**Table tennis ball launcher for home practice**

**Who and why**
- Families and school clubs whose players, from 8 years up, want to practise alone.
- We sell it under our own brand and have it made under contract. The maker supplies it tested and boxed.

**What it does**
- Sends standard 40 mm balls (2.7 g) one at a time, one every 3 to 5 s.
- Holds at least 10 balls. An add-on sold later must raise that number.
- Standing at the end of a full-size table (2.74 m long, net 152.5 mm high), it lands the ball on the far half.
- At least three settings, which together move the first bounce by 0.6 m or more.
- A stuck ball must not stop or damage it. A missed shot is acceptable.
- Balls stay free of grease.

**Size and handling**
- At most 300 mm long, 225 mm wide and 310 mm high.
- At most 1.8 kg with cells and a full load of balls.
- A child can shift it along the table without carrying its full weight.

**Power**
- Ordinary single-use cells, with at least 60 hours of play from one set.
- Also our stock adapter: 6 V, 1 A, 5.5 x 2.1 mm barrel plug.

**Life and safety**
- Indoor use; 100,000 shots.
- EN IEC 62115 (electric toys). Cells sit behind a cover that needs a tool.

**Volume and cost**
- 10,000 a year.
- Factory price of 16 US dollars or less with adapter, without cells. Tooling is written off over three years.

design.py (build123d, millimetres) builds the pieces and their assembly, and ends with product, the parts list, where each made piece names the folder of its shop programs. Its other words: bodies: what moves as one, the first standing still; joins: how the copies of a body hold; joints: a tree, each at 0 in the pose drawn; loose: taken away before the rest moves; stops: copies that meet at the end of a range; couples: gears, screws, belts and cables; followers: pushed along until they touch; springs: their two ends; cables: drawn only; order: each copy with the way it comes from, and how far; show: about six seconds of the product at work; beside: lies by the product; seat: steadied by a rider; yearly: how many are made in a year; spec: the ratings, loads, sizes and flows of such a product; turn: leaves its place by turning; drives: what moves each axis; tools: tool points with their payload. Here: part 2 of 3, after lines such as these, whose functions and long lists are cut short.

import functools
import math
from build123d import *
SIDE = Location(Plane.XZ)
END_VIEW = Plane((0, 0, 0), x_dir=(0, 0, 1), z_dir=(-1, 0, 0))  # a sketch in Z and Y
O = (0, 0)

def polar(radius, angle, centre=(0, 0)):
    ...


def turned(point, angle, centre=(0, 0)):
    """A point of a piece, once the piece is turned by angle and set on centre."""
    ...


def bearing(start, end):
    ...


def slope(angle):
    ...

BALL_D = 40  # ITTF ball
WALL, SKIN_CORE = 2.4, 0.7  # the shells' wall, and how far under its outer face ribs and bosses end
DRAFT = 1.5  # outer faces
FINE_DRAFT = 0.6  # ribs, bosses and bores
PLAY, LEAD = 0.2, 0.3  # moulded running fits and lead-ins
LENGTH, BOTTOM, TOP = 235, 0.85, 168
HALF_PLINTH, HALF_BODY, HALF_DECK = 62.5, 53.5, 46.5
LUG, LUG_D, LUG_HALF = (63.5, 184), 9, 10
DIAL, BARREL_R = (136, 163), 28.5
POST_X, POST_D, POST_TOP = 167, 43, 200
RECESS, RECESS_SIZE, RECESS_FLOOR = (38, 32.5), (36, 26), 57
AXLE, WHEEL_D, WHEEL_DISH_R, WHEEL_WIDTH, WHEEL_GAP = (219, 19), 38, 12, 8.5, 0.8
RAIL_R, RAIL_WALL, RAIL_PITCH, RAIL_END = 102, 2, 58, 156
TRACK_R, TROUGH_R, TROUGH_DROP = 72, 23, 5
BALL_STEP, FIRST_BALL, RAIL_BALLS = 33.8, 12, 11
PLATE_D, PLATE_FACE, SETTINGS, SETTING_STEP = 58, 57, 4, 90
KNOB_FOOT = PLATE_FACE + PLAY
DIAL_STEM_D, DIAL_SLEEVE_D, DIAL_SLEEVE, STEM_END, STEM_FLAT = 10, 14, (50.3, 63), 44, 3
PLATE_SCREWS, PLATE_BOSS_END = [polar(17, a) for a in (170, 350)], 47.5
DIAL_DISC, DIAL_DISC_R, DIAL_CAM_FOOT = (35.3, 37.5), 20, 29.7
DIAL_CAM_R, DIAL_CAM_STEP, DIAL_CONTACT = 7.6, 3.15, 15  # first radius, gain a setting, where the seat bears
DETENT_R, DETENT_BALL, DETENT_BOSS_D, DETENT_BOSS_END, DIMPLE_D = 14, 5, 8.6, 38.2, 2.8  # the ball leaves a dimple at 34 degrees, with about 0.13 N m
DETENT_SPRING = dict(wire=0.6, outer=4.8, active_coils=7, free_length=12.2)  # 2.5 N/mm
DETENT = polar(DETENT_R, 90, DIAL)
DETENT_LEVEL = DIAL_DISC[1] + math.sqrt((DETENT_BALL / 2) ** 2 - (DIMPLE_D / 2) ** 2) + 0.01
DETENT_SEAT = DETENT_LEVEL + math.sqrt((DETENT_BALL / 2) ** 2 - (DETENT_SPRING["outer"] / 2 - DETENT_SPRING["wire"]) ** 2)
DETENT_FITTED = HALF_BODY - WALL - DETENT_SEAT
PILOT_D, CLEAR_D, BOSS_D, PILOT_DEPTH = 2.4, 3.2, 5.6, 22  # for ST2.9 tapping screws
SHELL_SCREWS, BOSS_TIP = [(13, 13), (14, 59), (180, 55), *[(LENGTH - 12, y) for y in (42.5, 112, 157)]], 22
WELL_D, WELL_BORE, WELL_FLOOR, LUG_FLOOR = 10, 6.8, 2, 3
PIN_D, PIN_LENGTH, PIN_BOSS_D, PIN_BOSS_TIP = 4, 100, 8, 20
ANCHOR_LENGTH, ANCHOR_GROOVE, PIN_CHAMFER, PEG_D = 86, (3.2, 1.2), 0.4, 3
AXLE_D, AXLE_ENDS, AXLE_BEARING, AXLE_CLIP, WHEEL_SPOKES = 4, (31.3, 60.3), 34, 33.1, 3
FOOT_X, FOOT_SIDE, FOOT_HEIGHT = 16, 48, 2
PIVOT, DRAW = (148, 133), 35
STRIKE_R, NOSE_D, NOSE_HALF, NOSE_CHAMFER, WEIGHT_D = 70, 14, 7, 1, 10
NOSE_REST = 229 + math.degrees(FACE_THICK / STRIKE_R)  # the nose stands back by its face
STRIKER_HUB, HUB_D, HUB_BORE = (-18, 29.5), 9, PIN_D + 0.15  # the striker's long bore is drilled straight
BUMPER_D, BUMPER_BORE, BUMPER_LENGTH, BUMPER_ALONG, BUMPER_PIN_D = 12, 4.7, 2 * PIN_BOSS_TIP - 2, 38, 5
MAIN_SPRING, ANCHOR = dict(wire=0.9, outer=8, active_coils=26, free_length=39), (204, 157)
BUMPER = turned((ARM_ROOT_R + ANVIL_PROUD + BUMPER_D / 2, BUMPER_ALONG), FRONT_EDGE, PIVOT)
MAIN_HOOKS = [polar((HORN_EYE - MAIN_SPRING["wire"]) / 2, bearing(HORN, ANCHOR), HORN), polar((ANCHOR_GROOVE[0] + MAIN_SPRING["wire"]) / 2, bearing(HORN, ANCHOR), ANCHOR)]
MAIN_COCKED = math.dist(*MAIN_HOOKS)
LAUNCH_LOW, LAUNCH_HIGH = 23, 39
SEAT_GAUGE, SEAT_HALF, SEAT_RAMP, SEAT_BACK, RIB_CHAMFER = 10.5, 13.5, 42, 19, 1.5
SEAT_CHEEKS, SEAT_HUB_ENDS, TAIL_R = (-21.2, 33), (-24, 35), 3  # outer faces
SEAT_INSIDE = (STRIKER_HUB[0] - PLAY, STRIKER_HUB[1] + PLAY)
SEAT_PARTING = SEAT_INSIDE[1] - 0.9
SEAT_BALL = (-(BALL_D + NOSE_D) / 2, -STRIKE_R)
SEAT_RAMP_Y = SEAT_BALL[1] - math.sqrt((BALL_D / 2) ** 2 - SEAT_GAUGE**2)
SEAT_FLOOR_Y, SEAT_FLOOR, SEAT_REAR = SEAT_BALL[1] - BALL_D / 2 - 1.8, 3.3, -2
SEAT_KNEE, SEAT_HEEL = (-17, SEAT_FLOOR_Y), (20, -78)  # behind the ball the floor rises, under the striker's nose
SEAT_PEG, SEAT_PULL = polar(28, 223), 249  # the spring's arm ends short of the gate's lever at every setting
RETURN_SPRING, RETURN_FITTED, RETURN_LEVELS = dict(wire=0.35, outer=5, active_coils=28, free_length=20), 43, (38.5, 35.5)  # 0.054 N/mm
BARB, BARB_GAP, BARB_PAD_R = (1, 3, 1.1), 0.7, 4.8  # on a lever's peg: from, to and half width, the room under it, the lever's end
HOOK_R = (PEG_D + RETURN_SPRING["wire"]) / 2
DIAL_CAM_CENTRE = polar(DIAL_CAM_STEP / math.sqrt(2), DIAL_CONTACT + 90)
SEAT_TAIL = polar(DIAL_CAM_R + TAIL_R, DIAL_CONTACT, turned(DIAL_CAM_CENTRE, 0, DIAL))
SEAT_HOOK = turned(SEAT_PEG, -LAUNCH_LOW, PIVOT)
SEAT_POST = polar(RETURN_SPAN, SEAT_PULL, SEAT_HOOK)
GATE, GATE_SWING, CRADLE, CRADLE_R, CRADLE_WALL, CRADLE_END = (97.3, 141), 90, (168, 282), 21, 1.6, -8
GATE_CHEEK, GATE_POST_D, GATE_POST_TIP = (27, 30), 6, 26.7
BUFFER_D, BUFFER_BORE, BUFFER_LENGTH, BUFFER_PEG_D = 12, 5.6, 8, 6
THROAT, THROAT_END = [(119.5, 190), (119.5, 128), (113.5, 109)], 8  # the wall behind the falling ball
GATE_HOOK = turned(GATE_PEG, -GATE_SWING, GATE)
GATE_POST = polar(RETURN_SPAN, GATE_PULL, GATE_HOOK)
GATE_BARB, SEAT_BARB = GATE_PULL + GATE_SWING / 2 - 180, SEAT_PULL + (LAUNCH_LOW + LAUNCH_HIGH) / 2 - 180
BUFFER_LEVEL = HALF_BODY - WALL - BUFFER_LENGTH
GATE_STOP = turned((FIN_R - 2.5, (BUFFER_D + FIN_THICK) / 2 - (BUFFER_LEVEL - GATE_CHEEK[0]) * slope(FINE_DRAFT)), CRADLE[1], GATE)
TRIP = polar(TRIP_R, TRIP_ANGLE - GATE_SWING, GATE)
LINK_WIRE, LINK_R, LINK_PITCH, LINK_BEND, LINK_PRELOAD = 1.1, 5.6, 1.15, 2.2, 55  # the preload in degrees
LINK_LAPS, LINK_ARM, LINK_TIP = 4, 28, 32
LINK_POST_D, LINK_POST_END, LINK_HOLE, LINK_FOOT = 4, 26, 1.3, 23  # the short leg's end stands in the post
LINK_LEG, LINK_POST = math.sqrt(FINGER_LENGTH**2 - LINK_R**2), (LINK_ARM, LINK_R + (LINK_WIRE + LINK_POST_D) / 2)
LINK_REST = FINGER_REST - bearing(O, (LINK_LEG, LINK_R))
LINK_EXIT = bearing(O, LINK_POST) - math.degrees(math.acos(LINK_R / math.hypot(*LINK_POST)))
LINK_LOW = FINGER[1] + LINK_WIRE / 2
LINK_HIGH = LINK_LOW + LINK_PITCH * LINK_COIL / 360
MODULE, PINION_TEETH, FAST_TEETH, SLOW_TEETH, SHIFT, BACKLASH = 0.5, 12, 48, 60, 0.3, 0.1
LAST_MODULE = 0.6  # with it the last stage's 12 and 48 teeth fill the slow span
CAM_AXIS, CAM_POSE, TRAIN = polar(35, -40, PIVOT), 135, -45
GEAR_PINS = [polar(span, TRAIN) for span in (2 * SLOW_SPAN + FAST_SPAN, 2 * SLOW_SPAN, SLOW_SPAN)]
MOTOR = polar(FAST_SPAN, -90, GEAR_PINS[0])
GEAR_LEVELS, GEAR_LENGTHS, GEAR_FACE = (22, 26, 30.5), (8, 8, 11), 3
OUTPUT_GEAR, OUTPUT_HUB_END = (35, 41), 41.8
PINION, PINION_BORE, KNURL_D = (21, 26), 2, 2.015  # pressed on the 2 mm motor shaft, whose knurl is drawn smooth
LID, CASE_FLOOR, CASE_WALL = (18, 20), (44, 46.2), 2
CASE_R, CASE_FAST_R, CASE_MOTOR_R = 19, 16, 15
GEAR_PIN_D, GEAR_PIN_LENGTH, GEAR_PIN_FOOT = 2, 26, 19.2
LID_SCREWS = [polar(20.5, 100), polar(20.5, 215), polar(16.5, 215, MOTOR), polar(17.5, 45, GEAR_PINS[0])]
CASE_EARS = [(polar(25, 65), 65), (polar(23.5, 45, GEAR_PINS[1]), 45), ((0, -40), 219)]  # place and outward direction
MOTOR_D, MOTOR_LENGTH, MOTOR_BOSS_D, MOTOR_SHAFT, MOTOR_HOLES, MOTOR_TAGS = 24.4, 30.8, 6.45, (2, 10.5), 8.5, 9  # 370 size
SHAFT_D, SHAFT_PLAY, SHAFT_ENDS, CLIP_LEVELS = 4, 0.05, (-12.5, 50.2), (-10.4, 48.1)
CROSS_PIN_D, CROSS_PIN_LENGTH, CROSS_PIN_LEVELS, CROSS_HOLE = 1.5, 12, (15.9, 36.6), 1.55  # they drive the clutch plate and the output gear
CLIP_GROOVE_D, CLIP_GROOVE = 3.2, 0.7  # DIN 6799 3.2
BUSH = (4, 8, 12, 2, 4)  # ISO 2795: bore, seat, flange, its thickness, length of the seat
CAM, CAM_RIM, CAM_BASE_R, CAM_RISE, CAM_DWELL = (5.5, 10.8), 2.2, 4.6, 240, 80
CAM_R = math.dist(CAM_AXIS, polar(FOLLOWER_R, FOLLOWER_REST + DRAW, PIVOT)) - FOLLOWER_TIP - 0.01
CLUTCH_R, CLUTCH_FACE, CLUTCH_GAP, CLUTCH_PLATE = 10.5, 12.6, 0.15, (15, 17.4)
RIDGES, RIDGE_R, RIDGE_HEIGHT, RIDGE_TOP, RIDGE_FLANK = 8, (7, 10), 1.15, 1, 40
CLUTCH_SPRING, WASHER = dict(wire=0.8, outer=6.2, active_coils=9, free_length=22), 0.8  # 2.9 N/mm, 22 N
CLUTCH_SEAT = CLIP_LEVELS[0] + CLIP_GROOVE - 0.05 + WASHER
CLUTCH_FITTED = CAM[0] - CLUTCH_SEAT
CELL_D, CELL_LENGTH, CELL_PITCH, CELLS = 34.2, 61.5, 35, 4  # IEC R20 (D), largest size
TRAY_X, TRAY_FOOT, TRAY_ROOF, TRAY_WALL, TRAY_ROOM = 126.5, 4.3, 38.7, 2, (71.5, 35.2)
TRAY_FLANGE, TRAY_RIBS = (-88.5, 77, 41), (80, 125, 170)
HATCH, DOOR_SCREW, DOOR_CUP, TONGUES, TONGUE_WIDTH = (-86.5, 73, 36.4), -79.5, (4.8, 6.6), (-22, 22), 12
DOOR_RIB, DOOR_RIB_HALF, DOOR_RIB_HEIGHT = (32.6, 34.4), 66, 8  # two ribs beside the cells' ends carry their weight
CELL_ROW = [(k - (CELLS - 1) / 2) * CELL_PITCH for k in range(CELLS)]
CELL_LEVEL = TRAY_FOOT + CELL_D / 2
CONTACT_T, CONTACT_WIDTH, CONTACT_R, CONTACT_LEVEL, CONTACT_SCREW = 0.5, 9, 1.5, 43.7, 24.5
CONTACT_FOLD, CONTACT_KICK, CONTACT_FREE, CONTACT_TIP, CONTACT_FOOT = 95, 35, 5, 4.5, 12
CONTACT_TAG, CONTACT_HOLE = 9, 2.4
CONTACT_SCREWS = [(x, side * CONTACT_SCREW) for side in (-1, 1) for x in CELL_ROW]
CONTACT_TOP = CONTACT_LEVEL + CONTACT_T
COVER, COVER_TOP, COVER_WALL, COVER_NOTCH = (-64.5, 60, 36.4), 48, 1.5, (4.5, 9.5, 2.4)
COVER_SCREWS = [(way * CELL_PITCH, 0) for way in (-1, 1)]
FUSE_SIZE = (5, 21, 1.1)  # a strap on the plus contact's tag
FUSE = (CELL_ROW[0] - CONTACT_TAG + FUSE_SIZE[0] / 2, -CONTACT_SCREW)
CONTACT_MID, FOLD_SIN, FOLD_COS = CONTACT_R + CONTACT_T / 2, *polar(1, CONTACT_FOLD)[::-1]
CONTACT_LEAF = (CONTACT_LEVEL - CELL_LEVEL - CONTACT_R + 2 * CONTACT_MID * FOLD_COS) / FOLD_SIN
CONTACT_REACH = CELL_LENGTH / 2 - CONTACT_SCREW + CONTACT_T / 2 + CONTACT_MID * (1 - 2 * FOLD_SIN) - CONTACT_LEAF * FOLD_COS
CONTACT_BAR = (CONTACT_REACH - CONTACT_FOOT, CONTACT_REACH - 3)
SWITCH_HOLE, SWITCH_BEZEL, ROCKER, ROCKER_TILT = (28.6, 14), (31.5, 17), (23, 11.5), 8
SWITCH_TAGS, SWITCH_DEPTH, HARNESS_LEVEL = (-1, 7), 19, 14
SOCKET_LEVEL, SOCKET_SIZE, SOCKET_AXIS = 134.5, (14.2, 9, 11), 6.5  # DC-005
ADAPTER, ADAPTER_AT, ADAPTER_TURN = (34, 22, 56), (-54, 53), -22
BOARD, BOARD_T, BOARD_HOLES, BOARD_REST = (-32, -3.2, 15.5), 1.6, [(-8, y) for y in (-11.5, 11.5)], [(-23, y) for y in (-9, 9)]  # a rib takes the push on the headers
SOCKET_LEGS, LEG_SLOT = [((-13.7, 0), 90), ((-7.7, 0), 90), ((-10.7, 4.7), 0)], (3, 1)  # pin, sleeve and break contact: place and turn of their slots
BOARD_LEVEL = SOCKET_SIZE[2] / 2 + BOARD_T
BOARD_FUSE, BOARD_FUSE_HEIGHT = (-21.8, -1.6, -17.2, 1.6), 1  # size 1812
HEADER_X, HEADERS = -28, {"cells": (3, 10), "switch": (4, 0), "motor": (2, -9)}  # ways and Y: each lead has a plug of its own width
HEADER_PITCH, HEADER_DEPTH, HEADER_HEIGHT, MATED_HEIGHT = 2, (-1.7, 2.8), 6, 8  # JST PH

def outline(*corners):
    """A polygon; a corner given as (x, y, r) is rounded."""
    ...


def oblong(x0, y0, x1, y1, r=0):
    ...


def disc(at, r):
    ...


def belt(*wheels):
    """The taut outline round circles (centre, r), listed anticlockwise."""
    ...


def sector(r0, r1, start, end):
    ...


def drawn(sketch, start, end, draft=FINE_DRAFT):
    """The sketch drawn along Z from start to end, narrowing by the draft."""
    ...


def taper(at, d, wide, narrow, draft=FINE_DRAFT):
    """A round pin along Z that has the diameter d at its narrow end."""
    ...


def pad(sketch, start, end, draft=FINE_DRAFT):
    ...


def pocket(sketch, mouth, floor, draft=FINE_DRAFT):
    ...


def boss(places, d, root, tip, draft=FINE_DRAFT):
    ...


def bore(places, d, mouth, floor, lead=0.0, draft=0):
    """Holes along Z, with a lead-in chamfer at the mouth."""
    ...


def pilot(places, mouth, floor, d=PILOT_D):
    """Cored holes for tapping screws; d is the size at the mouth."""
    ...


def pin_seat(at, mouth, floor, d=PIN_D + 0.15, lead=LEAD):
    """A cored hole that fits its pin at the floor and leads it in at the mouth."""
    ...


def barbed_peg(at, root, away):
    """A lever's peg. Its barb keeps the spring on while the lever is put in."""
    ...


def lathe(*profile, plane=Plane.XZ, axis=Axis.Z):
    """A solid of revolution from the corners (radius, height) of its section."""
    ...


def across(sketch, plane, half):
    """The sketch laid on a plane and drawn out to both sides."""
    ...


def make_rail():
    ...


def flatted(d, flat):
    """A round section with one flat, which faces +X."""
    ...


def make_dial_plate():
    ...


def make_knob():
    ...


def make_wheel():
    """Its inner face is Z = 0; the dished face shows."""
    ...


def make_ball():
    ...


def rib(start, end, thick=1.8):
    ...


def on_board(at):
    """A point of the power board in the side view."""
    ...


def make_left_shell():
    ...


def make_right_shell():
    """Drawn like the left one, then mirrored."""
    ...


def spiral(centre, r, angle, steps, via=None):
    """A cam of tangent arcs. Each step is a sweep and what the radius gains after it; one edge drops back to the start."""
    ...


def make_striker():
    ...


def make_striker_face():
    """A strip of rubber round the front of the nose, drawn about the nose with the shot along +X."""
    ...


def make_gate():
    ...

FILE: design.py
@functools.cache
def make_gate_link():
    trip, rise = (LINK_LEG, LINK_R), LINK_HIGH - LINK_LOW
    with BuildPart() as link:
        with BuildLine() as path:
            FilletPolyline((*trip, LINK_TIP), (*trip, LINK_LOW), (0, LINK_R, LINK_LOW), radius=LINK_BEND)
            add(Location((0, 0, LINK_LOW), 90) * Edge.make_helix(LINK_PITCH, rise, LINK_R))
            FilletPolyline((*polar(LINK_R, LINK_EXIT), LINK_HIGH), (*LINK_POST, LINK_HIGH), (*LINK_POST, LINK_FOOT), radius=LINK_BEND)
        with BuildSketch(Plane.XY.offset(LINK_TIP)):
            with Locations(trip):
                Circle(LINK_WIRE / 2)
        sweep(path=path.wire())
    return link.part


def seat_room(faces, at, front, rear, low, high):
    """The room between two faces of the seat, which lie at these levels at the height "at"; it opens upwards."""
    def level(way, y):
        return faces[way > 0] + way * (y - at) * slope(FINE_DRAFT)

    wedge = outline((level(-1, low), low), (level(1, low), low), (level(1, high), high), (level(-1, high), high))
    return Pos((front + rear) / 2, 0, 0) * across(wedge, END_VIEW, (rear - front) / 2)


def rib_gap(high):
    """The room between the ribs, with the chamfers that lead the striker's nose in."""
    low, mouth = SEAT_FLOOR_Y - 5, SEAT_GAUGE + RIB_CHAMFER
    flare = outline(*[(x, way * half) for way in (-1, 1) for x, half in ((SEAT_REAR - RIB_CHAMFER, SEAT_GAUGE - 0.3), (SEAT_REAR + 0.6, mouth + 0.3))[::-way]])
    with BuildPart() as room:
        add(seat_room((-SEAT_GAUGE, SEAT_GAUGE), SEAT_RAMP_Y, SEAT_BALL[0] - SEAT_RAMP - 1, SEAT_REAR + 3, low, high))
        extrude(Plane.XZ.offset(-low) * flare, amount=high - low, dir=(0, 1, 0), taper=-FINE_DRAFT)
    return room.part


def seat_clearance(way):
    """In front of the cheeks, the floor is no wider than the ribs."""
    far = SEAT_CHEEKS[way > 0] + way
    plan = outline((-90, way * SEAT_HALF), (SEAT_REAR + 0.7, way * SEAT_HALF), (SEAT_REAR + 4.5, far), (-90, far))
    return Pos(0, SEAT_BALL[1] - 10, 0) * across(plan, Plane.XZ, 30)


def floor_line(depth):
    """The seat's floor from front to heel, so far under its upper face."""
    lean = bearing(SEAT_KNEE, SEAT_HEEL)
    return [(SEAT_BALL[0] - SEAT_RAMP, SEAT_FLOOR_Y - depth), (SEAT_KNEE[0] + depth * slope(lean / 2), SEAT_FLOOR_Y - depth), polar(depth, lean - 90, SEAT_HEEL)]


@functools.cache
def make_seat():
    front, top, (right, left) = SEAT_BALL[0] - SEAT_RAMP + 0.6, SEAT_BALL[1] + SEAT_BACK, SEAT_CHEEKS
    back = SEAT_BALL[0] + math.sqrt((BALL_D / 2) ** 2 - (SEAT_GAUGE + 0.18) ** 2)
    tail = turned((SEAT_TAIL[0] - PIVOT[0], SEAT_TAIL[1] - PIVOT[1]), LAUNCH_LOW)
    elbow, lean = polar(18, bearing(O, tail) - 22), bearing(SEAT_KNEE, SEAT_HEEL)
    knee = floor_line(SEAT_FLOOR - 1)[1]

    def in_floor(x):
        return (x, knee[1] + (x - knee[0]) * slope(lean))

    side = outline((front, knee[1]), knee, in_floor(SEAT_REAR), (SEAT_REAR, top, 2), (back, top, 3), (back, SEAT_RAMP_Y, 13), (front, SEAT_RAMP_Y, 2))
    cheek = outline((4, 2), (-4, -2), (8, -42, 30), in_floor(4), in_floor(SEAT_HEEL[0] - 0.5), (19, -36, 30)) + disc(O, 5.5)
    with BuildPart() as cheeks:
        pad(cheek, SEAT_INSIDE[0] + 1.5, right)
        for arm in (cheek, belt((O, 5.4), (elbow, 4)), belt((elbow, 3.9), (tail, TAIL_R)), belt((O, 5.3), (SEAT_PEG, BARB_PAD_R))):
            pad(arm, SEAT_INSIDE[1] - 1.5, left)
        add(seat_room(SEAT_INSIDE, 0, -40, 40, -100, 50), mode=Mode.SUBTRACT)
    with BuildPart() as seat:
        pad(side, SEAT_HALF, SEAT_GAUGE - 0.5)
        pad(side, 0.5 - SEAT_GAUGE, -SEAT_HALF)
        add(rib_gap(top + 1), mode=Mode.SUBTRACT)
        for end in (left - 1, right + 1):
            pad(outline(*floor_line(SEAT_FLOOR), *floor_line(0)[::-1]), SEAT_PARTING, end)
        add([seat_clearance(way) for way in (-1, 1)], mode=Mode.SUBTRACT)
        add(cheeks.part)
        barbed_peg(SEAT_PEG, left, SEAT_BARB)
        for face, end in zip(SEAT_CHEEKS, SEAT_HUB_ENDS):
            boss([O], HUB_D, face, end)
            bore([O], HUB_BORE, end, 0, 0.5)
    return seat.part


def dial_spiral(inset):
    steps = [(75, DIAL_CAM_STEP), (SETTING_STEP, DIAL_CAM_STEP), (SETTING_STEP, DIAL_CAM_STEP), (55 - 4 * inset, 0)]
    return spiral(DIAL_CAM_CENTRE, DIAL_CAM_R - inset, DIAL_CONTACT - 30, steps)


@functools.cache
def make_dial_cam():
    under, face = DIAL_DISC
    hub_end, clear = DIAL_SLEEVE[0] - 0.1, math.degrees(math.asin((DETENT_BOSS_D / 2 + 0.05) / DETENT_R))
    with BuildPart() as cam:
        pad(disc(O, DIAL_DISC_R), under, face, 0)
        pad(dial_spiral(-0.02), under, DIAL_CAM_FOOT)
        pocket(dial_spiral(1.9), DIAL_CAM_FOOT, under)
        boss([O], DIAL_SLEEVE_D, face, hub_end)
        pad(sector(DETENT_R - 1, DETENT_R + 1, clear, SETTING_STEP - clear), face, face + 4)
        for k in range(SETTINGS):
            add(taper(polar(DETENT_R, 90 + k * SETTING_STEP), DIMPLE_D - 2.2, face, face - 1.1, 45), mode=Mode.SUBTRACT)
        bore([O], 7, under, STEM_END - 2, draft=FINE_DRAFT)
        bore([O], CLEAR_D, STEM_END - 2, STEM_END)
        pocket(flatted(DIAL_STEM_D, STEM_FLAT + 0.15), hub_end, STEM_END)
    return cam.part


def coil(wire, outer, length):
    # The room that a spring takes. An extension spring reaches from the wire of one hook to that of the other
    with BuildPart() as spring:
        with BuildSketch():
            Circle(outer / 2)
            Circle(outer / 2 - wire, mode=Mode.SUBTRACT)
        extrude(amount=length)
    return spring.part


def make_main_spring():
    return coil(MAIN_SPRING["wire"], MAIN_SPRING["outer"], MAIN_COCKED)


def make_return_spring():
    return coil(RETURN_SPRING["wire"], RETURN_SPRING["outer"], RETURN_FITTED)


def make_detent_spring():
    return coil(DETENT_SPRING["wire"], DETENT_SPRING["outer"], DETENT_FITTED)


def make_clutch_spring():
    return coil(CLUTCH_SPRING["wire"], CLUTCH_SPRING["outer"], CLUTCH_FITTED)


def sleeve(d, bore_d, length):
    with BuildPart() as rubber:
        with BuildSketch():
            Circle(d / 2)
            Circle(bore_d / 2, mode=Mode.SUBTRACT)
        extrude(amount=length / 2, both=True)
    return rubber.part


def make_bumper():
    return sleeve(BUMPER_D, BUMPER_BORE, BUMPER_LENGTH)


def make_gate_buffer():
    return sleeve(BUFFER_D, BUFFER_BORE, BUFFER_LENGTH)


def rod(d, start, end, bevel):
    with BuildPart() as pin:
        with BuildSketch(Plane.XY.offset(start)):
            Circle(d / 2)
        extrude(amount=end - start)
        chamfer(pin.edges().filter_by(GeomType.CIRCLE), bevel)
    return pin.part


def make_pivot_pin():
    return rod(PIN_D, -PIN_LENGTH / 2, PIN_LENGTH / 2, PIN_CHAMFER)


def make_bumper_pin():
    return rod(BUMPER_PIN_D, -PIN_LENGTH / 2, PIN_LENGTH / 2, PIN_CHAMFER)


def groove(d, start, width):
    add(lathe((d / 2, start), (d, start), (d, start + width), (d / 2, start + width)), mode=Mode.SUBTRACT)


def make_anchor_pin():
    d, width = ANCHOR_GROOVE
    with BuildPart() as pin:
        add(rod(PIN_D, -ANCHOR_LENGTH / 2, ANCHOR_LENGTH / 2, PIN_CHAMFER))
        groove(d, -width / 2, width)
    return pin.part


def make_axle():
    # A stub with a groove for the clip inside the shell. The knurl for the wheel is drawn smooth
    with BuildPart() as axle:
        add(rod(AXLE_D, *AXLE_ENDS, PIN_CHAMFER))
        groove(CLIP_GROOVE_D, AXLE_CLIP, CLIP_GROOVE)
    return axle.part


# Drive


def teeth(count, shift, phase, module=MODULE):
    """Involute teeth, 20 degree pressure angle; phase 0 puts a tooth on +X, phase 0.5 a gap."""
    pitch_r, pressure = module * count / 2, math.radians(20)
    base, tip, root = pitch_r * math.cos(pressure), pitch_r + module * (1 + shift), pitch_r - module * (1.25 - shift)
    thick = module * (math.pi / 2 + 2 * shift * math.tan(pressure)) - BACKLASH / 2

    def half_angle(r):
        roll = math.acos(min(base / r, 1))
        return math.degrees(thick / 2 / pitch_r + math.tan(pressure) - pressure - math.tan(roll) + roll)

    start, step = max(base, root), 360 / count
    radii = (start, (start + tip) / 2, tip)
    with BuildSketch() as shape:
        with BuildLine():
            for k in range(count):
                middle = (k + phase) * step
                for side in (-1, 1):
                    ThreePointArc(*[polar(r, middle + side * half_angle(r)) for r in radii])
                    if root < start:
                        Line(*[polar(r, middle + side * half_angle(start)) for r in (root, start)])
                CenterArc(O, tip, middle - half_angle(tip), 2 * half_angle(tip))
                CenterArc(O, root, middle + half_angle(start), step - 2 * half_angle(start))
        make_face()
    return shape.sketch


def compound_gear(count, length, pinion_module=MODULE):
    with BuildPart() as gear:
        extrude(teeth(count, -SHIFT, 0.5), amount=GEAR_FACE, dir=(0, 0, 1))
        extrude(teeth(PINION_TEETH, SHIFT, 0, pinion_module).moved(Location((0, 0, GEAR_FACE))), amount=length - GEAR_FACE, dir=(0, 0, 1))
        bore([O], GEAR_PIN_D + 0.15, 0, length, 0.3)
    return gear.part


@functools.cache
def make_fast_gear():
    return compound_gear(FAST_TEETH, GEAR_LENGTHS[0])


@functools.cache
def make_slow_gear():
    return compound_gear(SLOW_TEETH, GEAR_LENGTHS[2], LAST_MODULE)


def pin_slot(spread):
    """The slot in which a cross pin lies, grown by spread."""
    end, half = CROSS_PIN_LENGTH / 2 + PLAY + spread, CROSS_PIN_D / 2 + 0.05 + spread
    return oblong(-end, -half, end, half, spread / 2)


@functools.cache
def make_output_gear():
    low, high = OUTPUT_GEAR
    with BuildPart() as gear:
        pad(teeth(FAST_TEETH, -SHIFT, 0.5, LAST_MODULE), low, high, 0)
        boss([O], 8, high, OUTPUT_HUB_END)
        add(lathe((4.1, low), (11.4, low), (11.3, low + 2, 0.5), (4.2, low + 2, 0.5)), mode=Mode.SUBTRACT)
        add(lathe((4.1, high), (11.4, high), (11.3, high - 2, 0.5), (4.2, high - 2, 0.5)), mode=Mode.SUBTRACT)
        pad(pin_slot(2), low + 2, low)
        pocket(pin_slot(0), low, CROSS_PIN_LEVELS[1] + CROSS_PIN_D / 2, 0)
        bore([O], SHAFT_D + 0.05, low, OUTPUT_HUB_END, LEAD)
    return gear.part


def make_pinion():
    with BuildPart() as pinion:
        extrude(teeth(PINION_TEETH, SHIFT, 0), amount=PINION[1] - PINION[0], dir=(0, 0, 1))
        bore([O], PINION_BORE, 0, PINION[1] - PINION[0])
    return pinion.part


def ridges(inner, outer, height):
    """The clutch's radial ridges, which stand on the cam's flange."""
    foot = RIDGE_TOP / 2 + RIDGE_HEIGHT / slope(RIDGE_FLANK)
    top = foot - height / slope(RIDGE_FLANK)
    ridge = Pos((inner + outer) / 2, 0, CLUTCH_FACE) * across(outline((-foot, 0), (foot, 0), (top, height), (-top, height)), Plane.YZ, (outer - inner) / 2)
    return [place * ridge for place in PolarLocations(0, RIDGES).local_locations]


@functools.cache
def make_cam():
    """A snail that turns clockwise; the tip of its lobe lies on +X."""
    gain, (face, back) = (CAM_R - CAM_BASE_R) / 3, CAM
    steps = [(385 - CAM_RISE - CAM_DWELL, gain), (CAM_RISE / 2, gain), (CAM_RISE / 2, gain), (CAM_DWELL, 0)]
    snail = spiral(O, CAM_BASE_R, -25, steps, via=polar(17, -12))
    with BuildSketch() as hollow:
        add(snail)
        offset(amount=-CAM_RIM)
        Circle(CAM_BASE_R, mode=Mode.SUBTRACT)
        fillet(hollow.vertices().sort_by(Axis.X)[-1], 1)
    with BuildPart() as cam:
        pad(snail, back, face)
        pocket(hollow.sketch, face, back - CAM_RIM)
        pad(disc(O, CLUTCH_R), back, CLUTCH_FACE)
        add(ridges(*RIDGE_R, RIDGE_HEIGHT))
        bore([O], SHAFT_D + 0.1, CLUTCH_FACE, face, LEAD)
    return cam.part


@functools.cache
def make_clutch_plate():
    face, (back, end) = CLUTCH_FACE + CLUTCH_GAP, CLUTCH_PLATE
    with BuildPart() as plate:
        pad(disc(O, CLUTCH_R), back, face)
        add(ridges(RIDGE_R[0] - PLAY, CLUTCH_R + 1, RIDGE_HEIGHT + CLUTCH_GAP), mode=Mode.SUBTRACT)
        pad(pin_slot(2) + disc(O, SHAFT_D), back, end)
        pocket(pin_slot(0), end, CROSS_PIN_LEVELS[0] - CROSS_PIN_D / 2, 0)
        bore([O], SHAFT_D + 0.05, end, face, LEAD)
    return plate.part


def make_output_shaft():
    with BuildPart() as shaft:
        add(rod(SHAFT_D - SHAFT_PLAY, *SHAFT_ENDS, PIN_CHAMFER))
        for level in CLIP_LEVELS:
            groove(CLIP_GROOVE_D, level, CLIP_GROOVE)
        with Locations([(0, 0, level) for level in CROSS_PIN_LEVELS]):
            Cylinder(CROSS_HOLE / 2, 2 * SHAFT_D, rotation=(0, 90, 0), mode=Mode.SUBTRACT)
    return shaft.part


def case_outline(inset):
    return belt((O, CASE_R - inset), (MOTOR, CASE_MOTOR_R - inset), (GEAR_PINS[0], CASE_FAST_R - inset), (GEAR_PINS[2], CASE_R - inset))


def case_room(grown=0.0):
    return drawn(case_outline(CASE_WALL - grown), LID[1], CASE_FLOOR[0] + grown, 1)


@functools.cache
def make_gear_case():
    rim, (floor, under) = LID[1], CASE_FLOOR
    with BuildPart() as case:
        pad(case_outline(0), rim, under, 1)
        boss(LID_SCREWS, BOSS_D, rim, under)
        for at, outward in CASE_EARS:
            pad(belt((at, 4.2), (polar(-7, outward, at), 5.5)), rim, BOSS_TIP, 0)
        add(case_room(), mode=Mode.SUBTRACT)
        boss([O], BUSH[2], under, floor + BUSH[4])
        bore([O], BUSH[1] - 0.08, floor, floor + BUSH[4], 0.3)
        for at, level, length in zip(GEAR_PINS, GEAR_LEVELS, GEAR_LENGTHS):
            boss([at], 5, floor, level + length + PLAY)
            pin_seat(at, level + length + PLAY, GEAR_PIN_FOOT + GEAR_PIN_LENGTH, GEAR_PIN_D + 0.03)
        pilot(LID_SCREWS, rim, rim + PILOT_DEPTH)
        bore([at for at, _ in CASE_EARS], CLEAR_D, rim, BOSS_TIP)
    return case.part


@functools.cache
def make_gear_lid():
    out, face = LID
    with BuildPart() as lid:
        pad(case_outline(0), out, face, 0)
        for at in LID_SCREWS:
            pad(disc(at, 3.6), out, face, 0)
        pad(case_outline(CASE_WALL + 0.1), face, face + 1.7, 2)
        pocket(case_outline(CASE_WALL + 1.3), face + 1.7, face, 2)
        boss([O], BUSH[2], face, out + BUSH[4])
        bore([O], BUSH[1] - 0.08, out + BUSH[4], out, 0.3)
        for at, level in zip(GEAR_PINS, GEAR_LEVELS):
            boss([at], 4.3, face, level - PLAY)
            pin_seat(at, level - PLAY, GEAR_PIN_FOOT - 0.1, GEAR_PIN_D + 0.03)
        bore([MOTOR], MOTOR_BOSS_D + 0.15, out, face, 0.3)
        bore(LID_SCREWS + [polar(MOTOR_HOLES, a, MOTOR) for a in (0, 180)], CLEAR_D, out, face)
    return lid.part


# Battery tray


def tray_room(grown=0.0):
    x, y = TRAY_ROOM[0] + grown, TRAY_ROOM[1] + grown
    return drawn(oblong(-x, -y, x, y, 1 + grown), TRAY_FOOT, TRAY_ROOF + grown, 1)


def tray_reliefs():
    """Room for the door's tongues and for its screw cup."""
    half = TONGUE_WIDTH / 2 + 0.5
    notches = [drawn(oblong(TRAY_ROOM[0] - 2, y - half, TRAY_FLANGE[1] + 1, y + half), TRAY_FOOT, TRAY_FOOT + 3.2, 3) for y in TONGUES]
    return [*notches, taper((DOOR_SCREW, 0), 10.8, TRAY_FOOT, DOOR_CUP[1], 3), taper((DOOR_SCREW, 0), 4, DOOR_CUP[1], DOOR_CUP[1] + 6, 0)]


@functools.cache
def make_battery_tray():
    roof, (front, rear, half) = TRAY_ROOF + TRAY_WALL, TRAY_FLANGE
    with BuildPart() as tray:
        add(tray_room(TRAY_WALL))
        pad(oblong(front, -half, rear, half, 2), TRAY_FOOT, TRAY_FOOT + TRAY_WALL, 0)
        boss([(DOOR_SCREW, 0)], 14.4, TRAY_FOOT, DOOR_CUP[1] + 2)
        boss([(DOOR_SCREW, 0)], 8.4, DOOR_CUP[1], DOOR_CUP[1] + 7.5)
        add(tray_room(), mode=Mode.SUBTRACT)
        add(tray_reliefs(), mode=Mode.SUBTRACT)
        with BuildPart(mode=Mode.PRIVATE) as saddles:
            for y in (-14, 14):
                pad(oblong(-TRAY_ROOM[0] - 0.5, y - 0.9, TRAY_ROOM[0] + 0.5, y + 0.9), TRAY_ROOF + 0.5, TRAY_ROOF - 10)
            for x in CELL_ROW:
                add(across(disc((x, CELL_LEVEL), CELL_D / 2 + 0.1), Plane.XZ, 20), mode=Mode.SUBTRACT)
        add(saddles.part)
        boss(CONTACT_SCREWS + COVER_SCREWS, 5, roof, CONTACT_LEVEL)
        pilot(CONTACT_SCREWS + COVER_SCREWS, CONTACT_LEVEL, TRAY_ROOF, 1.8)
        pad(rib(*[(FUSE[0], FUSE[1] + y) for y in (7, FUSE_SIZE[1] - 1)], 1.4), roof, CONTACT_TOP)
        for x, y in CONTACT_SCREWS:
            inner, outer = math.copysign(28.5, y), math.copysign(34.4, y)
            pocket(oblong(x - CONTACT_WIDTH / 2 - 0.3, inner, x + CONTACT_WIDTH / 2 + 0.3, outer), roof, TRAY_ROOF, 0)
    return tray.part


def cover_room(grown=0.0):
    (front, rear, half), inset = COVER, COVER_WALL - grown
    return drawn(oblong(front + inset, inset - half, rear - inset, half - inset, 2.5 - inset), TRAY_ROOF + TRAY_WALL, COVER_TOP - inset, 1)


def cover_cups():
    return [taper(at, 5, COVER_TOP, CONTACT_LEVEL + COVER_WALL, 1) for at in COVER_SCREWS]


def cover_notch():
    """The cells' leads leave here, gripped against the tray's roof."""
    near, far, height = COVER_NOTCH
    return drawn(oblong(COVER[1] - 3, near, COVER[1] + 1, far), TRAY_ROOF + TRAY_WALL, TRAY_ROOF + TRAY_WALL + height, 3)


@functools.cache
def make_contact_cover():
    """It shuts contacts, screws and fuse off from whatever falls in through the slot."""
    with BuildPart() as cover:
        add(cover_room(COVER_WALL))
        add(cover_room(), mode=Mode.SUBTRACT)
        boss(COVER_SCREWS, 8, COVER_TOP - COVER_WALL, CONTACT_LEVEL)
        add([*cover_cups(), cover_notch()], mode=Mode.SUBTRACT)
        bore(COVER_SCREWS, CONTACT_HOLE, CONTACT_LEVEL, COVER_TOP)
    return cover.part

def door_cup():
    return taper((DOOR_SCREW, 0), 6.6, TRAY_FOOT - WALL, DOOR_CUP[0], 2)


@functools.cache
def make_battery_door():
    front, rear, half = HATCH[0] + 0.8, HATCH[1] - 0.8, HATCH[2] - 0.3
    with BuildPart() as door:
        pad(oblong(front, -half, rear, half, 1), TRAY_FOOT, TRAY_FOOT - WALL, 2)
        for y in TONGUES:
            pad(oblong(rear - 4, y - TONGUE_WIDTH / 2, HATCH[1] + 3.5, y + TONGUE_WIDTH / 2, 1), TRAY_FOOT - 0.3, TRAY_FOOT + 1.8, 0)
        for way in (-1, 1):
            pad(oblong(-DOOR_RIB_HALF, way * DOOR_RIB[0], DOOR_RIB_HALF, way * DOOR_RIB[1]), TRAY_FOOT, TRAY_FOOT + DOOR_RIB_HEIGHT)
        boss([(DOOR_SCREW, 0)], 10.2, TRAY_FOOT, DOOR_CUP[1], 3)
        add(door_cup(), mode=Mode.SUBTRACT)
        bore([(DOOR_SCREW, 0)], 3.4, *DOOR_CUP)
    return door.part


def contact(leaves):
    with BuildSketch() as section:
        with BuildLine():
            foot = Line((CONTACT_BAR[0], CONTACT_T / 2), (CONTACT_REACH, CONTACT_T / 2))
            fold = JernArc(foot @ 1, foot % 1, CONTACT_MID, -CONTACT_FOLD)
            leaf = Line(fold @ 1, fold @ 1 + (fold % 1) * CONTACT_LEAF)
            kick = JernArc(leaf @ 1, leaf % 1, CONTACT_MID, CONTACT_KICK)
            Line(kick @ 1, kick @ 1 + (kick % 1) * CONTACT_TIP)
        trace(line_width=CONTACT_T)
    with BuildPart() as strip:
        for x in leaves:
            add(across(section.sketch, Plane.YZ.offset(x), CONTACT_WIDTH / 2))
        pad(oblong(leaves[0], CONTACT_BAR[0], leaves[-1] + (len(leaves) == 1) * CONTACT_TAG, CONTACT_BAR[1]), 0, CONTACT_T, 0)
        bore([(x, 0) for x in leaves], CONTACT_HOLE, 0, CONTACT_T)
    return strip.part


def make_bridge_contact():
    return contact((-CELL_PITCH / 2, CELL_PITCH / 2))


def make_end_contact():
    """With a tag for its wire."""
    return contact((0,))


# Power board


def make_power_board():
    front, rear, half = BOARD
    with BuildPart() as board:
        pad(oblong(front, -half, rear, half, 2), 0, BOARD_T, 0)
        bore(BOARD_HOLES, CLEAR_D, 0, BOARD_T)
        with BuildSketch():
            with Locations([Location(at, turn) for at, turn in SOCKET_LEGS]):
                SlotOverall(*LEG_SLOT)
        extrude(amount=BOARD_T, mode=Mode.SUBTRACT)
    return board.part


# Bought parts


def block(x0, x1, y0, y1, z0, z1):
    return Solid.make_box(x1 - x0, y1 - y0, z1 - z0, Plane((x0, y0, z0)))


def screw(d, length, head_d, head_height, point):
    """A pan head screw with a cross recess."""
    with BuildPart() as part:
        tip = (0.1 * d, -length) if point else (0.38 * d, -length)
        add(lathe((0, -length), tip, (d / 2, (0.8 if point else 0.12) * d - length), (d / 2, 0), (head_d / 2, 0), (head_d / 2, head_height, 0.5 * head_height), (0, head_height)))
        with BuildSketch(Plane.XY.offset(head_height)):
            Rectangle(0.5 * head_d, 0.12 * head_d)
            Rectangle(0.12 * head_d, 0.5 * head_d)
        extrude(amount=-0.6 * head_height, mode=Mode.SUBTRACT)
    return part.part


def make_clip():
    with BuildPart() as clip:
        with BuildSketch():
            Circle(3.5)
            Circle(CLIP_GROOVE_D / 2, mode=Mode.SUBTRACT)
            Polygon((0, -1.3), (4, -2), (4, 2), (0, 1.3), align=None, mode=Mode.SUBTRACT)
        extrude(amount=0.6)
    return clip.part


def bush(bore_d, seat_d, flange_d, flange, length):
    """Its flange lies on Z = 0 and its body points to -Z."""
    return lathe((bore_d / 2, -length), (seat_d / 2 - 0.3, -length), (seat_d / 2, 0.3 - length), (seat_d / 2, 0), (flange_d / 2, 0), (flange_d / 2, flange), (bore_d / 2, flange))


def make_motor():
    with BuildPart() as motor:
        add(lathe((0, -MOTOR_LENGTH - 1.5), (3, -MOTOR_LENGTH - 1.5), (3, -MOTOR_LENGTH), (MOTOR_D / 2, -MOTOR_LENGTH), (MOTOR_D / 2, 0, 1), (MOTOR_BOSS_D / 2, 0), (MOTOR_BOSS_D / 2, 1.8), (0, 1.8)))
        add([block(x - 0.2, x + 0.2, -1.2, 1.2, -MOTOR_LENGTH - 4.5, -MOTOR_LENGTH) for x in (-MOTOR_TAGS, MOTOR_TAGS)])
        bore([O], MOTOR_SHAFT[0] + 0.04, 1.8, -MOTOR_LENGTH + 1)
        bore([(x, 0) for x in (-MOTOR_HOLES, MOTOR_HOLES)], 3, 0, -4)
    return motor.part


def make_motor_shaft():
    with BuildPart() as shaft:
        add(rod(MOTOR_SHAFT[0], 1.1 - MOTOR_LENGTH, MOTOR_SHAFT[1], 0.2))
        boss([O], KNURL_D, PINION[0] - LID[0], PINION[1] - LID[0], 0)
    return shaft.part


def make_capacitor():
    """A ceramic disc whose leads reach the motor's two tags."""
    reach = MOTOR_TAGS - 0.2
    with BuildPart() as capacitor:
        add(lathe((0, -1.2), (2.8, -1.2, 1), (2.8, 1.2, 1), (0, 1.2)))
        add(Solid.make_cylinder(0.25, 2 * reach, Plane((-reach, 0, 0), z_dir=(1, 0, 0))))
    return capacitor.part


def make_fuse():
    """A polymer wafer between two nickel tabs, which run along +Y."""
    width, length, thick = FUSE_SIZE
    with BuildPart() as fuse:
        add([block(0.5 - width / 2, width / 2 - 0.5, 0, length, 0, 0.2), block(-width / 2, width / 2, 5, length - 5, 0, thick)])
    return fuse.part


def make_socket():
    """For a 5.5 x 2.1 barrel plug, which goes in along -X. Its three legs through the board are left off"""
    length, width, height = SOCKET_SIZE
    with BuildPart() as socket:
        add([block(-3.5, 0, -width / 2, width / 2, 0, height), block(-length, 0, -width / 2, width / 2, 0, SOCKET_AXIS)])
        add(Solid.make_cylinder(4, length - 1, Plane((1 - length, 0, SOCKET_AXIS), z_dir=(1, 0, 0))))
        add(Solid.make_cylinder(3.15, 9, Plane((-9, 0, SOCKET_AXIS), z_dir=(1, 0, 0))), mode=Mode.SUBTRACT)
        add(Solid.make_cylinder(1, 8, Plane((-9, 0, SOCKET_AXIS), z_dir=(1, 0, 0))))
    return socket.part


def plug_body(ways, grip=0.0):
    """What a lead's plug fills of its header, with the key that lets it in one way round only."""
    half, (near, far) = (ways + 1) * HEADER_PITCH / 2 - 0.55 + grip, HEADER_DEPTH
    return [block(-half, half, near + 0.5, far - 0.5, 1.2, HEADER_HEIGHT), block(-0.5, 0.5, near, near + 0.5, 2.5, HEADER_HEIGHT)]


def make_header(ways):
    """Its pins lie along X, and are left off"""
    half = (ways + 1) * HEADER_PITCH / 2 - 0.05
    with BuildPart() as header:
        add(block(-half, half, *HEADER_DEPTH, 0, HEADER_HEIGHT))
        add(plug_body(ways), mode=Mode.SUBTRACT)
    return header.part


def make_lead_plug(ways):
    half = (ways + 1) * HEADER_PITCH / 2 - 0.1
    with BuildPart() as plug:
        add([*plug_body(ways, 0.02), block(-half, half, *HEADER_DEPTH, HEADER_HEIGHT, MATED_HEIGHT)])
    return plug.part


def make_switch():
    (w, h), (bezel_w, bezel_h) = SWITCH_HOLE, SWITCH_BEZEL
    with BuildPart() as switch:
        pad(oblong(-bezel_w / 2, -bezel_h / 2, bezel_w / 2, bezel_h / 2, 1), 0, 2, 10)
        add(block(0.1 - w / 2, w / 2 - 0.1, 0.1 - h / 2, h / 2 - 0.1, -12, 0))
        add(across(outline((-w / 2 - 0.5, -2.05), (0.2 - w / 2, -8), (w / 2 - 0.2, -8), (w / 2 + 0.5, -2.05)), Plane.XZ, 3))
        add([block(x - 0.4, x + 0.4, -2.4, 2.4, -SWITCH_DEPTH, -12) for x in SWITCH_TAGS])
        pocket(oblong(-ROCKER[0] / 2 - 0.6, -ROCKER[1] / 2 - 0.1, ROCKER[0] / 2 + 0.6, ROCKER[1] / 2 + 0.1), 2, -5, 0)
        add(Solid.make_cylinder(1.03, ROCKER[1] + 2.2, Plane((0, -ROCKER[1] / 2 - 1.1, 0), z_dir=(0, 1, 0))), mode=Mode.SUBTRACT)
    return switch.part


def make_rocker():
    half = ROCKER[0] / 2
    with BuildPart() as rocker:
        add(across(outline((-half, -1), (0, -3), (half, -1), (half - 0.4, 5, 0.8), (0, 3.6, 30), (0.4 - half, 5, 0.8)), Plane.XZ, ROCKER[1] / 2))
        add(Solid.make_cylinder(1, ROCKER[1] + 2, Plane((0, -ROCKER[1] / 2 - 1, 0), z_dir=(0, 1, 0))))
    return rocker.part


def make_cell():
    r, half = CELL_D / 2, CELL_LENGTH / 2
    return lathe((0, -half), (r, -half, 1), (r, half - 1.5, 1), (4.7, half - 1.5), (4.7, half, 0.4), (0, half))


def make_adapter():
    """It lies on its side: the blades (NEMA 1-15, 12.7 apart) point to -X and the lead leaves to -Y."""
    depth, thick, length = ADAPTER
    with BuildPart() as adapter:
        pad(outline((0, 0, 2), (depth - 3, 0, 3), (depth - 3, length - 22), (depth, length, 3), (-4, length, 1), (-4, length - 29, 1), (0, length - 29)), 0, thick, 0)
        chamfer(adapter.edges().filter_by(Plane.XY), 0.6)
        add([block(-21, -4, y - 0.75, y + 0.75, thick / 2 - 3.15, thick / 2 + 3.15) for y in (length - 21.85, length - 9.15)])
        add(Solid.make_cone(3.2, 2, 14, Plane((7, 0, thick / 2), z_dir=(0, -1, 0))))
    return adapter.part


def make_plug():
    """5.5 x 2.1 barrel plug."""
    return lathe((0, -12), (2, -12), (3, 0), (4.5, 0), (4.5, 20, 1), (2.75, 20), (2.75, 29.5), (1.05, 29.5), (1.05, 21), (0, 21))


# Where things stand


def spot(at, level):
    """A point of the side view in the product's frame."""
    return [at[0], -level, at[1]]


def side(at, level=0, angle=0):
    return SIDE * Location((*at, level), angle)


def from_right(at, level):
    """A screw that is driven from the right side."""
    return side(at, level) * Rot(180, 0, 0)


def in_case(at):
    return turned(at, 0, CAM_AXIS)


def stretched(start, end):
    """A spring's place: its axis runs from start to end."""
    return Location(Plane(start, z_dir=Vector(end) - Vector(start)))


def on_rail(k):
    angle, sag = FIRST_BALL + k * BALL_STEP, TROUGH_DROP + TROUGH_R - BALL_D / 2 / math.cos(math.atan(RAIL_PITCH / (2 * math.pi * TRACK_R)))
    return Pos(*polar(TRACK_R, RAIL_END - angle, (POST_X, 0)), POST_TOP + RAIL_PITCH * angle / 360 - sag)


def tray(x=0, y=0, z=0):
    return Pos(TRAY_X + x, y, z)


def header(name):
    return ON_BOARD * Location((HEADER_X, HEADERS[name][1], BOARD_T), -90)


def hooked(peg, post):
    """The ends of a return spring, on the far sides of its two pegs."""
    return [spot(polar(HOOK_R, bearing(other, at), at), level) for at, other, level in zip((peg, post), (post, peg), RETURN_LEVELS)]


ON_BOARD = from_right(on_board(O), BOARD_LEVEL)
MAIN_ENDS = [spot(at, 0) for at in MAIN_HOOKS]
GATE_ENDS, SEAT_ENDS = hooked(GATE_HOOK, GATE_POST), hooked(SEAT_HOOK, SEAT_POST)
LINK_ENDS = [spot(TRIP, LINK_TIP), spot(turned(LINK_POST, LINK_REST + DRAW, PIVOT), LINK_FOOT)]
CLUTCH_ENDS = [spot(CAM_AXIS, level) for level in (CLUTCH_SEAT, CAM[0])]
DETENT_ENDS = [spot(DETENT, DETENT_SEAT + run) for run in (0, DETENT_FITTED)]
SHOT = turned(SEAT_BALL, -LAUNCH_LOW, PIVOT)
NOSE = polar(STRIKE_R, NOSE_REST + DRAW, PIVOT)
NEXT_BALL_X, NEXT_BALL_R = THROAT[0][0] - BALL_D / 2 - 0.1, CRADLE_R + CRADLE_WALL / 2 - GATE_CHEEK[0] * slope(FINE_DRAFT) + BALL_D / 2
NEXT_BALL = (NEXT_BALL_X, GATE[1] + math.sqrt(NEXT_BALL_R**2 - (NEXT_BALL_X - GATE[0]) ** 2))
MOTOR_TAG_LEVEL = LID[0] - MOTOR_LENGTH - 3
BY_ADAPTER = Location((*ADAPTER_AT, 0), ADAPTER_TURN)

if __name__ == "__main__":
    tapping, small_tapping = screw(2.9, 9.5, 5.5, 2.4, True), screw(2.2, 5, 4.2, 1.8, True)
    return_spring, fast_gear, clip, ball = make_return_spring(), make_fast_gear(), make_clip(), make_ball()
    gear_pin, bridge, end_contact, cell, wheel = rod(GEAR_PIN_D, 0, GEAR_PIN_LENGTH, 0.2), make_bridge_contact(), make_end_contact(), make_cell(), make_wheel()
    axle, motor_screw, foot = make_axle(), screw(3, 5, 5.6, 2.4, False), lathe((0, -FOOT_HEIGHT), (4.2, -FOOT_HEIGHT), (5, 0), (0, 0))
    cross_pin, cover_screw = rod(CROSS_PIN_D, 0, CROSS_PIN_LENGTH, 0.15), screw(2.2, 6.5, 4.2, 1.8, True)
    assembly = Compound(children=[
        SIDE * make_left_shell(),  # Left shell-1
        SIDE * make_right_shell(),  # Right shell-1
        Location((POST_X, 0, POST_TOP), RAIL_END) * make_rail(),  # Rail-1
        side(DIAL) * make_dial_plate(),  # Dial plate-1
        side(DIAL, KNOB_FOOT) * make_knob(),  # Knob-1
        side(DIAL) * make_dial_cam(),  # Dial cam-1
        side(DETENT, DETENT_LEVEL) * Sphere(DETENT_BALL / 2),  # Detent ball-1
        stretched(*DETENT_ENDS) * make_detent_spring(),  # Detent spring-1
        side(PIVOT, 0, -LAUNCH_LOW) * make_seat(),  # Seat-1
        side(PIVOT, 0, DRAW) * make_striker(),  # Striker-1
        side(NOSE, -NOSE_HALF) * rod(WEIGHT_D, 0, 2 * NOSE_HALF, 1),  # Striker weight-1
        side(NOSE, 0, NOSE_REST + DRAW - 90) * make_striker_face(),  # Striker face-1
        side(PIVOT, 0, LINK_REST + DRAW) * make_gate_link(),  # Gate link-1
        side(GATE, 0, -GATE_SWING) * make_gate(),  # Gate-1
        side(GATE, GATE_POST_TIP - 0.8) * lathe((1.6, 0), (4.5, 0), (4.5, 0.8), (1.6, 0.8)),  # Gate washer-1
        side(GATE_STOP, BUFFER_LEVEL + BUFFER_LENGTH / 2) * make_gate_buffer(),  # Gate buffer-1
        side(BUMPER) * make_bumper(),  # Bumper-1
        side(BUMPER) * make_bumper_pin(),  # Bumper pin-1
        side(PIVOT) * make_pivot_pin(),  # Pivot pin-1
        side(ANCHOR) * make_anchor_pin(),  # Anchor pin-1
        stretched(*MAIN_ENDS) * make_main_spring(),  # Main spring-1
        *[stretched(*ends) * return_spring for ends in (GATE_ENDS, SEAT_ENDS)],  # Return spring
        side(CAM_AXIS) * make_gear_case(),  # Gear case-1
        side(CAM_AXIS) * make_gear_lid(),  # Gear lid-1
        *[side(in_case(at), GEAR_PIN_FOOT) * gear_pin for at in GEAR_PINS],  # Gear pin
        *[side(in_case(GEAR_PINS[k]), GEAR_LEVELS[k], TRAIN) * fast_gear for k in (0, 1)],  # Fast gear
        side(in_case(GEAR_PINS[2]), GEAR_LEVELS[2], TRAIN) * make_slow_gear(),  # Slow gear-1
        side(CAM_AXIS, 0, CAM_POSE) * make_output_gear(),  # Output gear-1
        side(CAM_AXIS, 0, CAM_POSE) * make_output_shaft(),  # Output shaft-1
        side(CAM_AXIS, 0, CAM_POSE) * make_cam(),  # Cam-1
        side(CAM_AXIS, 0, CAM_POSE) * make_clutch_plate(),  # Clutch plate-1
        stretched(*CLUTCH_ENDS) * make_clutch_spring(),  # Clutch spring-1
        side(CAM_AXIS, CLUTCH_SEAT - WASHER) * lathe((2.15, 0), (4.5, 0), (4.5, WASHER), (2.15, WASHER)),  # Clutch washer-1
        *[side(CAM_AXIS, level, CAM_POSE) * Pos(-CROSS_PIN_LENGTH / 2, 0, 0) * Rot(0, 90, 0) * cross_pin for level in CROSS_PIN_LEVELS],  # Cross pin
        *[side(CAM_AXIS, level + 0.05, CAM_POSE) * clip for level in CLIP_LEVELS],  # Clip
        side(CAM_AXIS, LID[0] + BUSH[4]) * bush(*BUSH),  # Lid bush-1
        from_right(CAM_AXIS, CASE_FLOOR[0]) * bush(*BUSH),  # Case bush-1
        side(in_case(MOTOR), LID[0]) * make_motor(),  # Motor-1
        side(in_case(MOTOR), LID[0]) * make_motor_shaft(),  # Motor shaft-1
        side(in_case(MOTOR), PINION[0]) * make_pinion(),  # Pinion-1
        *[side(polar(MOTOR_HOLES, a, in_case(MOTOR)), LID[1]) * motor_screw for a in (0, 180)],  # Motor screw
        side(in_case(MOTOR), MOTOR_TAG_LEVEL - 0.5) * make_capacitor(),  # Capacitor-1
        ON_BOARD * make_power_board(),  # Power board-1
        ON_BOARD * Pos(0, 0, BOARD_T) * make_socket(),  # Socket-1
        ON_BOARD * drawn(oblong(*BOARD_FUSE), BOARD_T, BOARD_T + BOARD_FUSE_HEIGHT, 0),  # Board fuse-1
        header("cells") * make_header(HEADERS["cells"][0]),  # Cell header-1
        header("cells") * make_lead_plug(HEADERS["cells"][0]),  # Cell plug-1
        header("switch") * make_header(HEADERS["switch"][0]),  # Switch header-1
        header("switch") * make_lead_plug(HEADERS["switch"][0]),  # Switch plug-1
        header("motor") * make_header(HEADERS["motor"][0]),  # Motor header-1
        header("motor") * make_lead_plug(HEADERS["motor"][0]),  # Motor plug-1
        *[ON_BOARD * Pos(*at, BOARD_T) * tapping for at in BOARD_HOLES],  # Board screw
        tray(*FUSE, CONTACT_TOP) * make_fuse(),  # Fuse-1
        side(RECESS, RECESS_FLOOR) * make_switch(),  # Switch-1
        side(RECESS, RECESS_FLOOR) * Rot(0, -ROCKER_TILT, 0) * make_rocker(),  # Rocker-1
        tray() * make_battery_tray(),  # Battery tray-1
        tray() * make_battery_door(),  # Battery door-1
        tray(DOOR_SCREW, 0, DOOR_CUP[1]) * Rot(180, 0, 0) * lathe((1.5, -4), (2, -4), (2, 0), (1.5, 0)),  # Door insert-1
        tray(DOOR_SCREW, 0, DOOR_CUP[0]) * Rot(180, 0, 0) * screw(3, 6, 5.6, 2.4, False),  # Door screw-1
        *[tray(x, way * CONTACT_SCREW, CONTACT_LEVEL) * Rot(0, 0, 90 - 90 * way) * bridge for x, way in ((-CELL_PITCH, 1), (0, -1), (CELL_PITCH, 1))],  # Bridge contact
        *[tray(x, -CONTACT_SCREW, CONTACT_LEVEL) * Rot(0, 0, 180) * end_contact for x in (CELL_ROW[0], CELL_ROW[-1])],  # End contact
        *[tray(x, y, CONTACT_TOP) * small_tapping for x, y in CONTACT_SCREWS],  # Contact screw
        tray() * make_contact_cover(),  # Contact cover-1
        *[tray(x, y, CONTACT_LEVEL + COVER_WALL) * cover_screw for x, y in COVER_SCREWS],  # Cover screw
        *[tray(x, 0, CELL_LEVEL) * Rot(90 * (-1) ** k, 0, 0) * cell for k, x in enumerate(CELL_ROW)],  # Cell
        side(AXLE) * axle,  # Axle-1
        from_right(AXLE, 0) * axle,  # Axle-2
        side(AXLE, AXLE_CLIP + 0.05, -90) * clip,  # Clip-3
        side(AXLE, -AXLE_CLIP - CLIP_GROOVE + 0.05, -90) * clip,  # Clip-4
        side(AXLE, HALF_BODY + WHEEL_GAP) * wheel,  # Wheel-1
        from_right(AXLE, -HALF_BODY - WHEEL_GAP) * wheel,  # Wheel-2
        *[Pos(FOOT_X, way * FOOT_SIDE, BOTTOM + FOOT_SIDE * slope(DRAFT)) * Rot(way * DRAFT, 0, 0) * foot for way in (-1, 1)],  # Foot
        *[from_right(at, BOSS_TIP - WELL_FLOOR) * tapping for at in SHELL_SCREWS],  # Shell screw
        from_right(LUG, -LUG_FLOOR) * tapping,  # Shell screw-7
        *[from_right(in_case(at), LID[0]) * tapping for at in LID_SCREWS],  # Lid screw
        *[from_right(in_case(at), LID[1]) * tapping for at, _ in CASE_EARS],  # Drive screw
        *[from_right(turned(at, 0, DIAL), PLATE_BOSS_END - 2) * tapping for at in PLATE_SCREWS],  # Dial screw
        from_right(DIAL, STEM_END - 2) * tapping,  # Dial screw-3
        from_right(GATE, GATE_POST_TIP - 0.8) * tapping,  # Gate screw-1
        side(SHOT) * ball,  # Ball-1
        side(NEXT_BALL) * ball,  # Ball-2
        *[on_rail(k) * ball for k in range(RAIL_BALLS)],  # Ball
        BY_ADAPTER * make_adapter(),  # Adapter-1
        BY_ADAPTER * Pos(-38, 52, 4.5) * Rot(-90, 0, 0) * make_plug(),  # Plug-1
    ])


def made(folder, material, finish, **more):
    return {"folder": folder, "material": material, "finish": finish, **more}


def bought(name, material, finish, grams, **more):
    return {"bought": name, "material": material, "finish": finish, "grams": grams, **more}


def copies(name, first, last):
    return [f"{name}-{k}" for k in range(first, last + 1)]


def hinge(name, at, level, axis, **more):
    return {"name": name, "type": "hinge", "on": "frame", "moves": name, "at": spot(at, level), "axis": axis, **more}


def put(names, way, travel):
    return {"put": [names] if isinstance(names, str) else names, "from": way, "travel": travel}


def wire(colour, points, d=1.4):
    """A lead that is fixed to the frame; at each point it heads from the one before to the one after."""
    heading = [Vector(points[min(k + 1, len(points) - 1)]) - Vector(points[max(k - 1, 0)]) for k in range(len(points))]
    return {"d": d, "finish": colour + " plastic", "through": [["frame", list(p), list(h.normalized())] for p, h in zip(points, heading)]}


def plugged(name, last, lane):
    """A lead rises from the first or last way of its plug, and turns down in its own lane beside the others."""
    ways, middle = HEADERS[name]
    x, y = on_board((HEADER_X, middle + (0.5 - last) * (ways - 1) * HEADER_PITCH))
    top, level = BOARD_LEVEL - BOARD_T - MATED_HEIGHT, -9 - 1.8 * lane
    return [spot((x, y), top), spot((x, y), level + 5), spot((x, y - 1.5), level + 1.5), spot((x, y - 5), level), spot((x, 112), level), spot((x, 104), level)]


def cell_lead(lane):
    """From the plug down in front of the motor, and in through the notch of the contact cover."""
    y, z = COVER_NOTCH[0] + 1.6 + 1.8 * lane, TRAY_ROOF + TRAY_WALL + 1
    return [*plugged("cells", lane, lane), (199, 9 + 1.8 * lane, 84), (194, y + 1, 64), (192.5, y, 52), (192, y, z + 4.5), (190.5, y, z + 1.3), (187, y, z), (183, y, z), (176, y, z)]


def switch_lead(lane):
    """From the plug across the tray's rear end, and forward through the notched ribs on its left."""
    level, x, roof = 38.6 + 1.8 * lane, 194.5 + 1.8 * lane, TRAY_ROOF + TRAY_WALL + 1
    down = [(x + 5, 12.6 + 1.8 * lane, 84), (x + 0.5, 14 + 1.8 * lane, 66), (x, 14.5 + 1.8 * lane, 54), (x, 14 + 1.8 * lane, roof + 5), (x, 12 + 1.8 * lane, roof + 1.2), (x, 7, roof)]
    over = [(x, -4, roof), (x, -26, roof), (x, -34, roof + 0.3), spot((x, roof - 1.5), level - 0.4), spot((x, 35), level), spot((x - 1, 24), level), spot((x - 8, HARNESS_LEVEL + 1), level)]
    ribs = [spot((rib_x, HARNESS_LEVEL), level) for rib_x in (TRAY_RIBS[-1] + 5, *TRAY_RIBS[::-1], TRAY_RIBS[0] - 5)]
    tag = RECESS[0] + SWITCH_TAGS[1 - lane]
    return [*plugged("switch", lane, 2 + lane), *down, *over, *ribs, spot((tag + 12, HARNESS_LEVEL), level), spot((tag + 3, 17), level), spot((tag, 24), level), spot((tag, RECESS[1] - 2.4), level)]


def motor_lead(lane):
    x, y = polar(MOTOR_TAGS, 180 * (1 - lane), in_case(MOTOR))
    return [*plugged("motor", lane, 4 + lane), spot(((x + LENGTH + HEADER_X) / 2, 88), -19 - lane), spot((x, y + 12), -19), spot((x, y + 1.2), MOTOR_TAG_LEVEL - 1)]


def hank():
    """The adapter's lead, folded up and wound round itself."""
    middle = ADAPTER[1] / 2
    points = [(7, -14, middle), (7, -21, middle - 2), (3, -30, 4), (-6, -32, 1.3), (-16, -23, 1.3)]
    for z in (1.3, 4, 6.7):
        points += [(-21, -8, z), (-20, 16, z), (-27, 29, z + 0.4), (-35, 16, z + 0.8), (-32, -12, z + 1.2), (-36, -44, z + 1.6), (-27, -55, z + 2), (-20, -44, z + 2.4)]
    for y in (-28, -23.5, -19, -14.5):
        points += [(-17, y - 2, 9.5), (-27, y + 1, 15), (-39, y + 2, 10), (-37, y + 2.5, 3), (-27, y + 3, 2.1)]
    points += [(-20, -6, 9), (-31, 4, 13), (-39, 18, 9), (-38, 32, 4.5), (-38, 40, 4.5)]
    return [list((BY_ADAPTER * Pos(p)).position) for p in points]
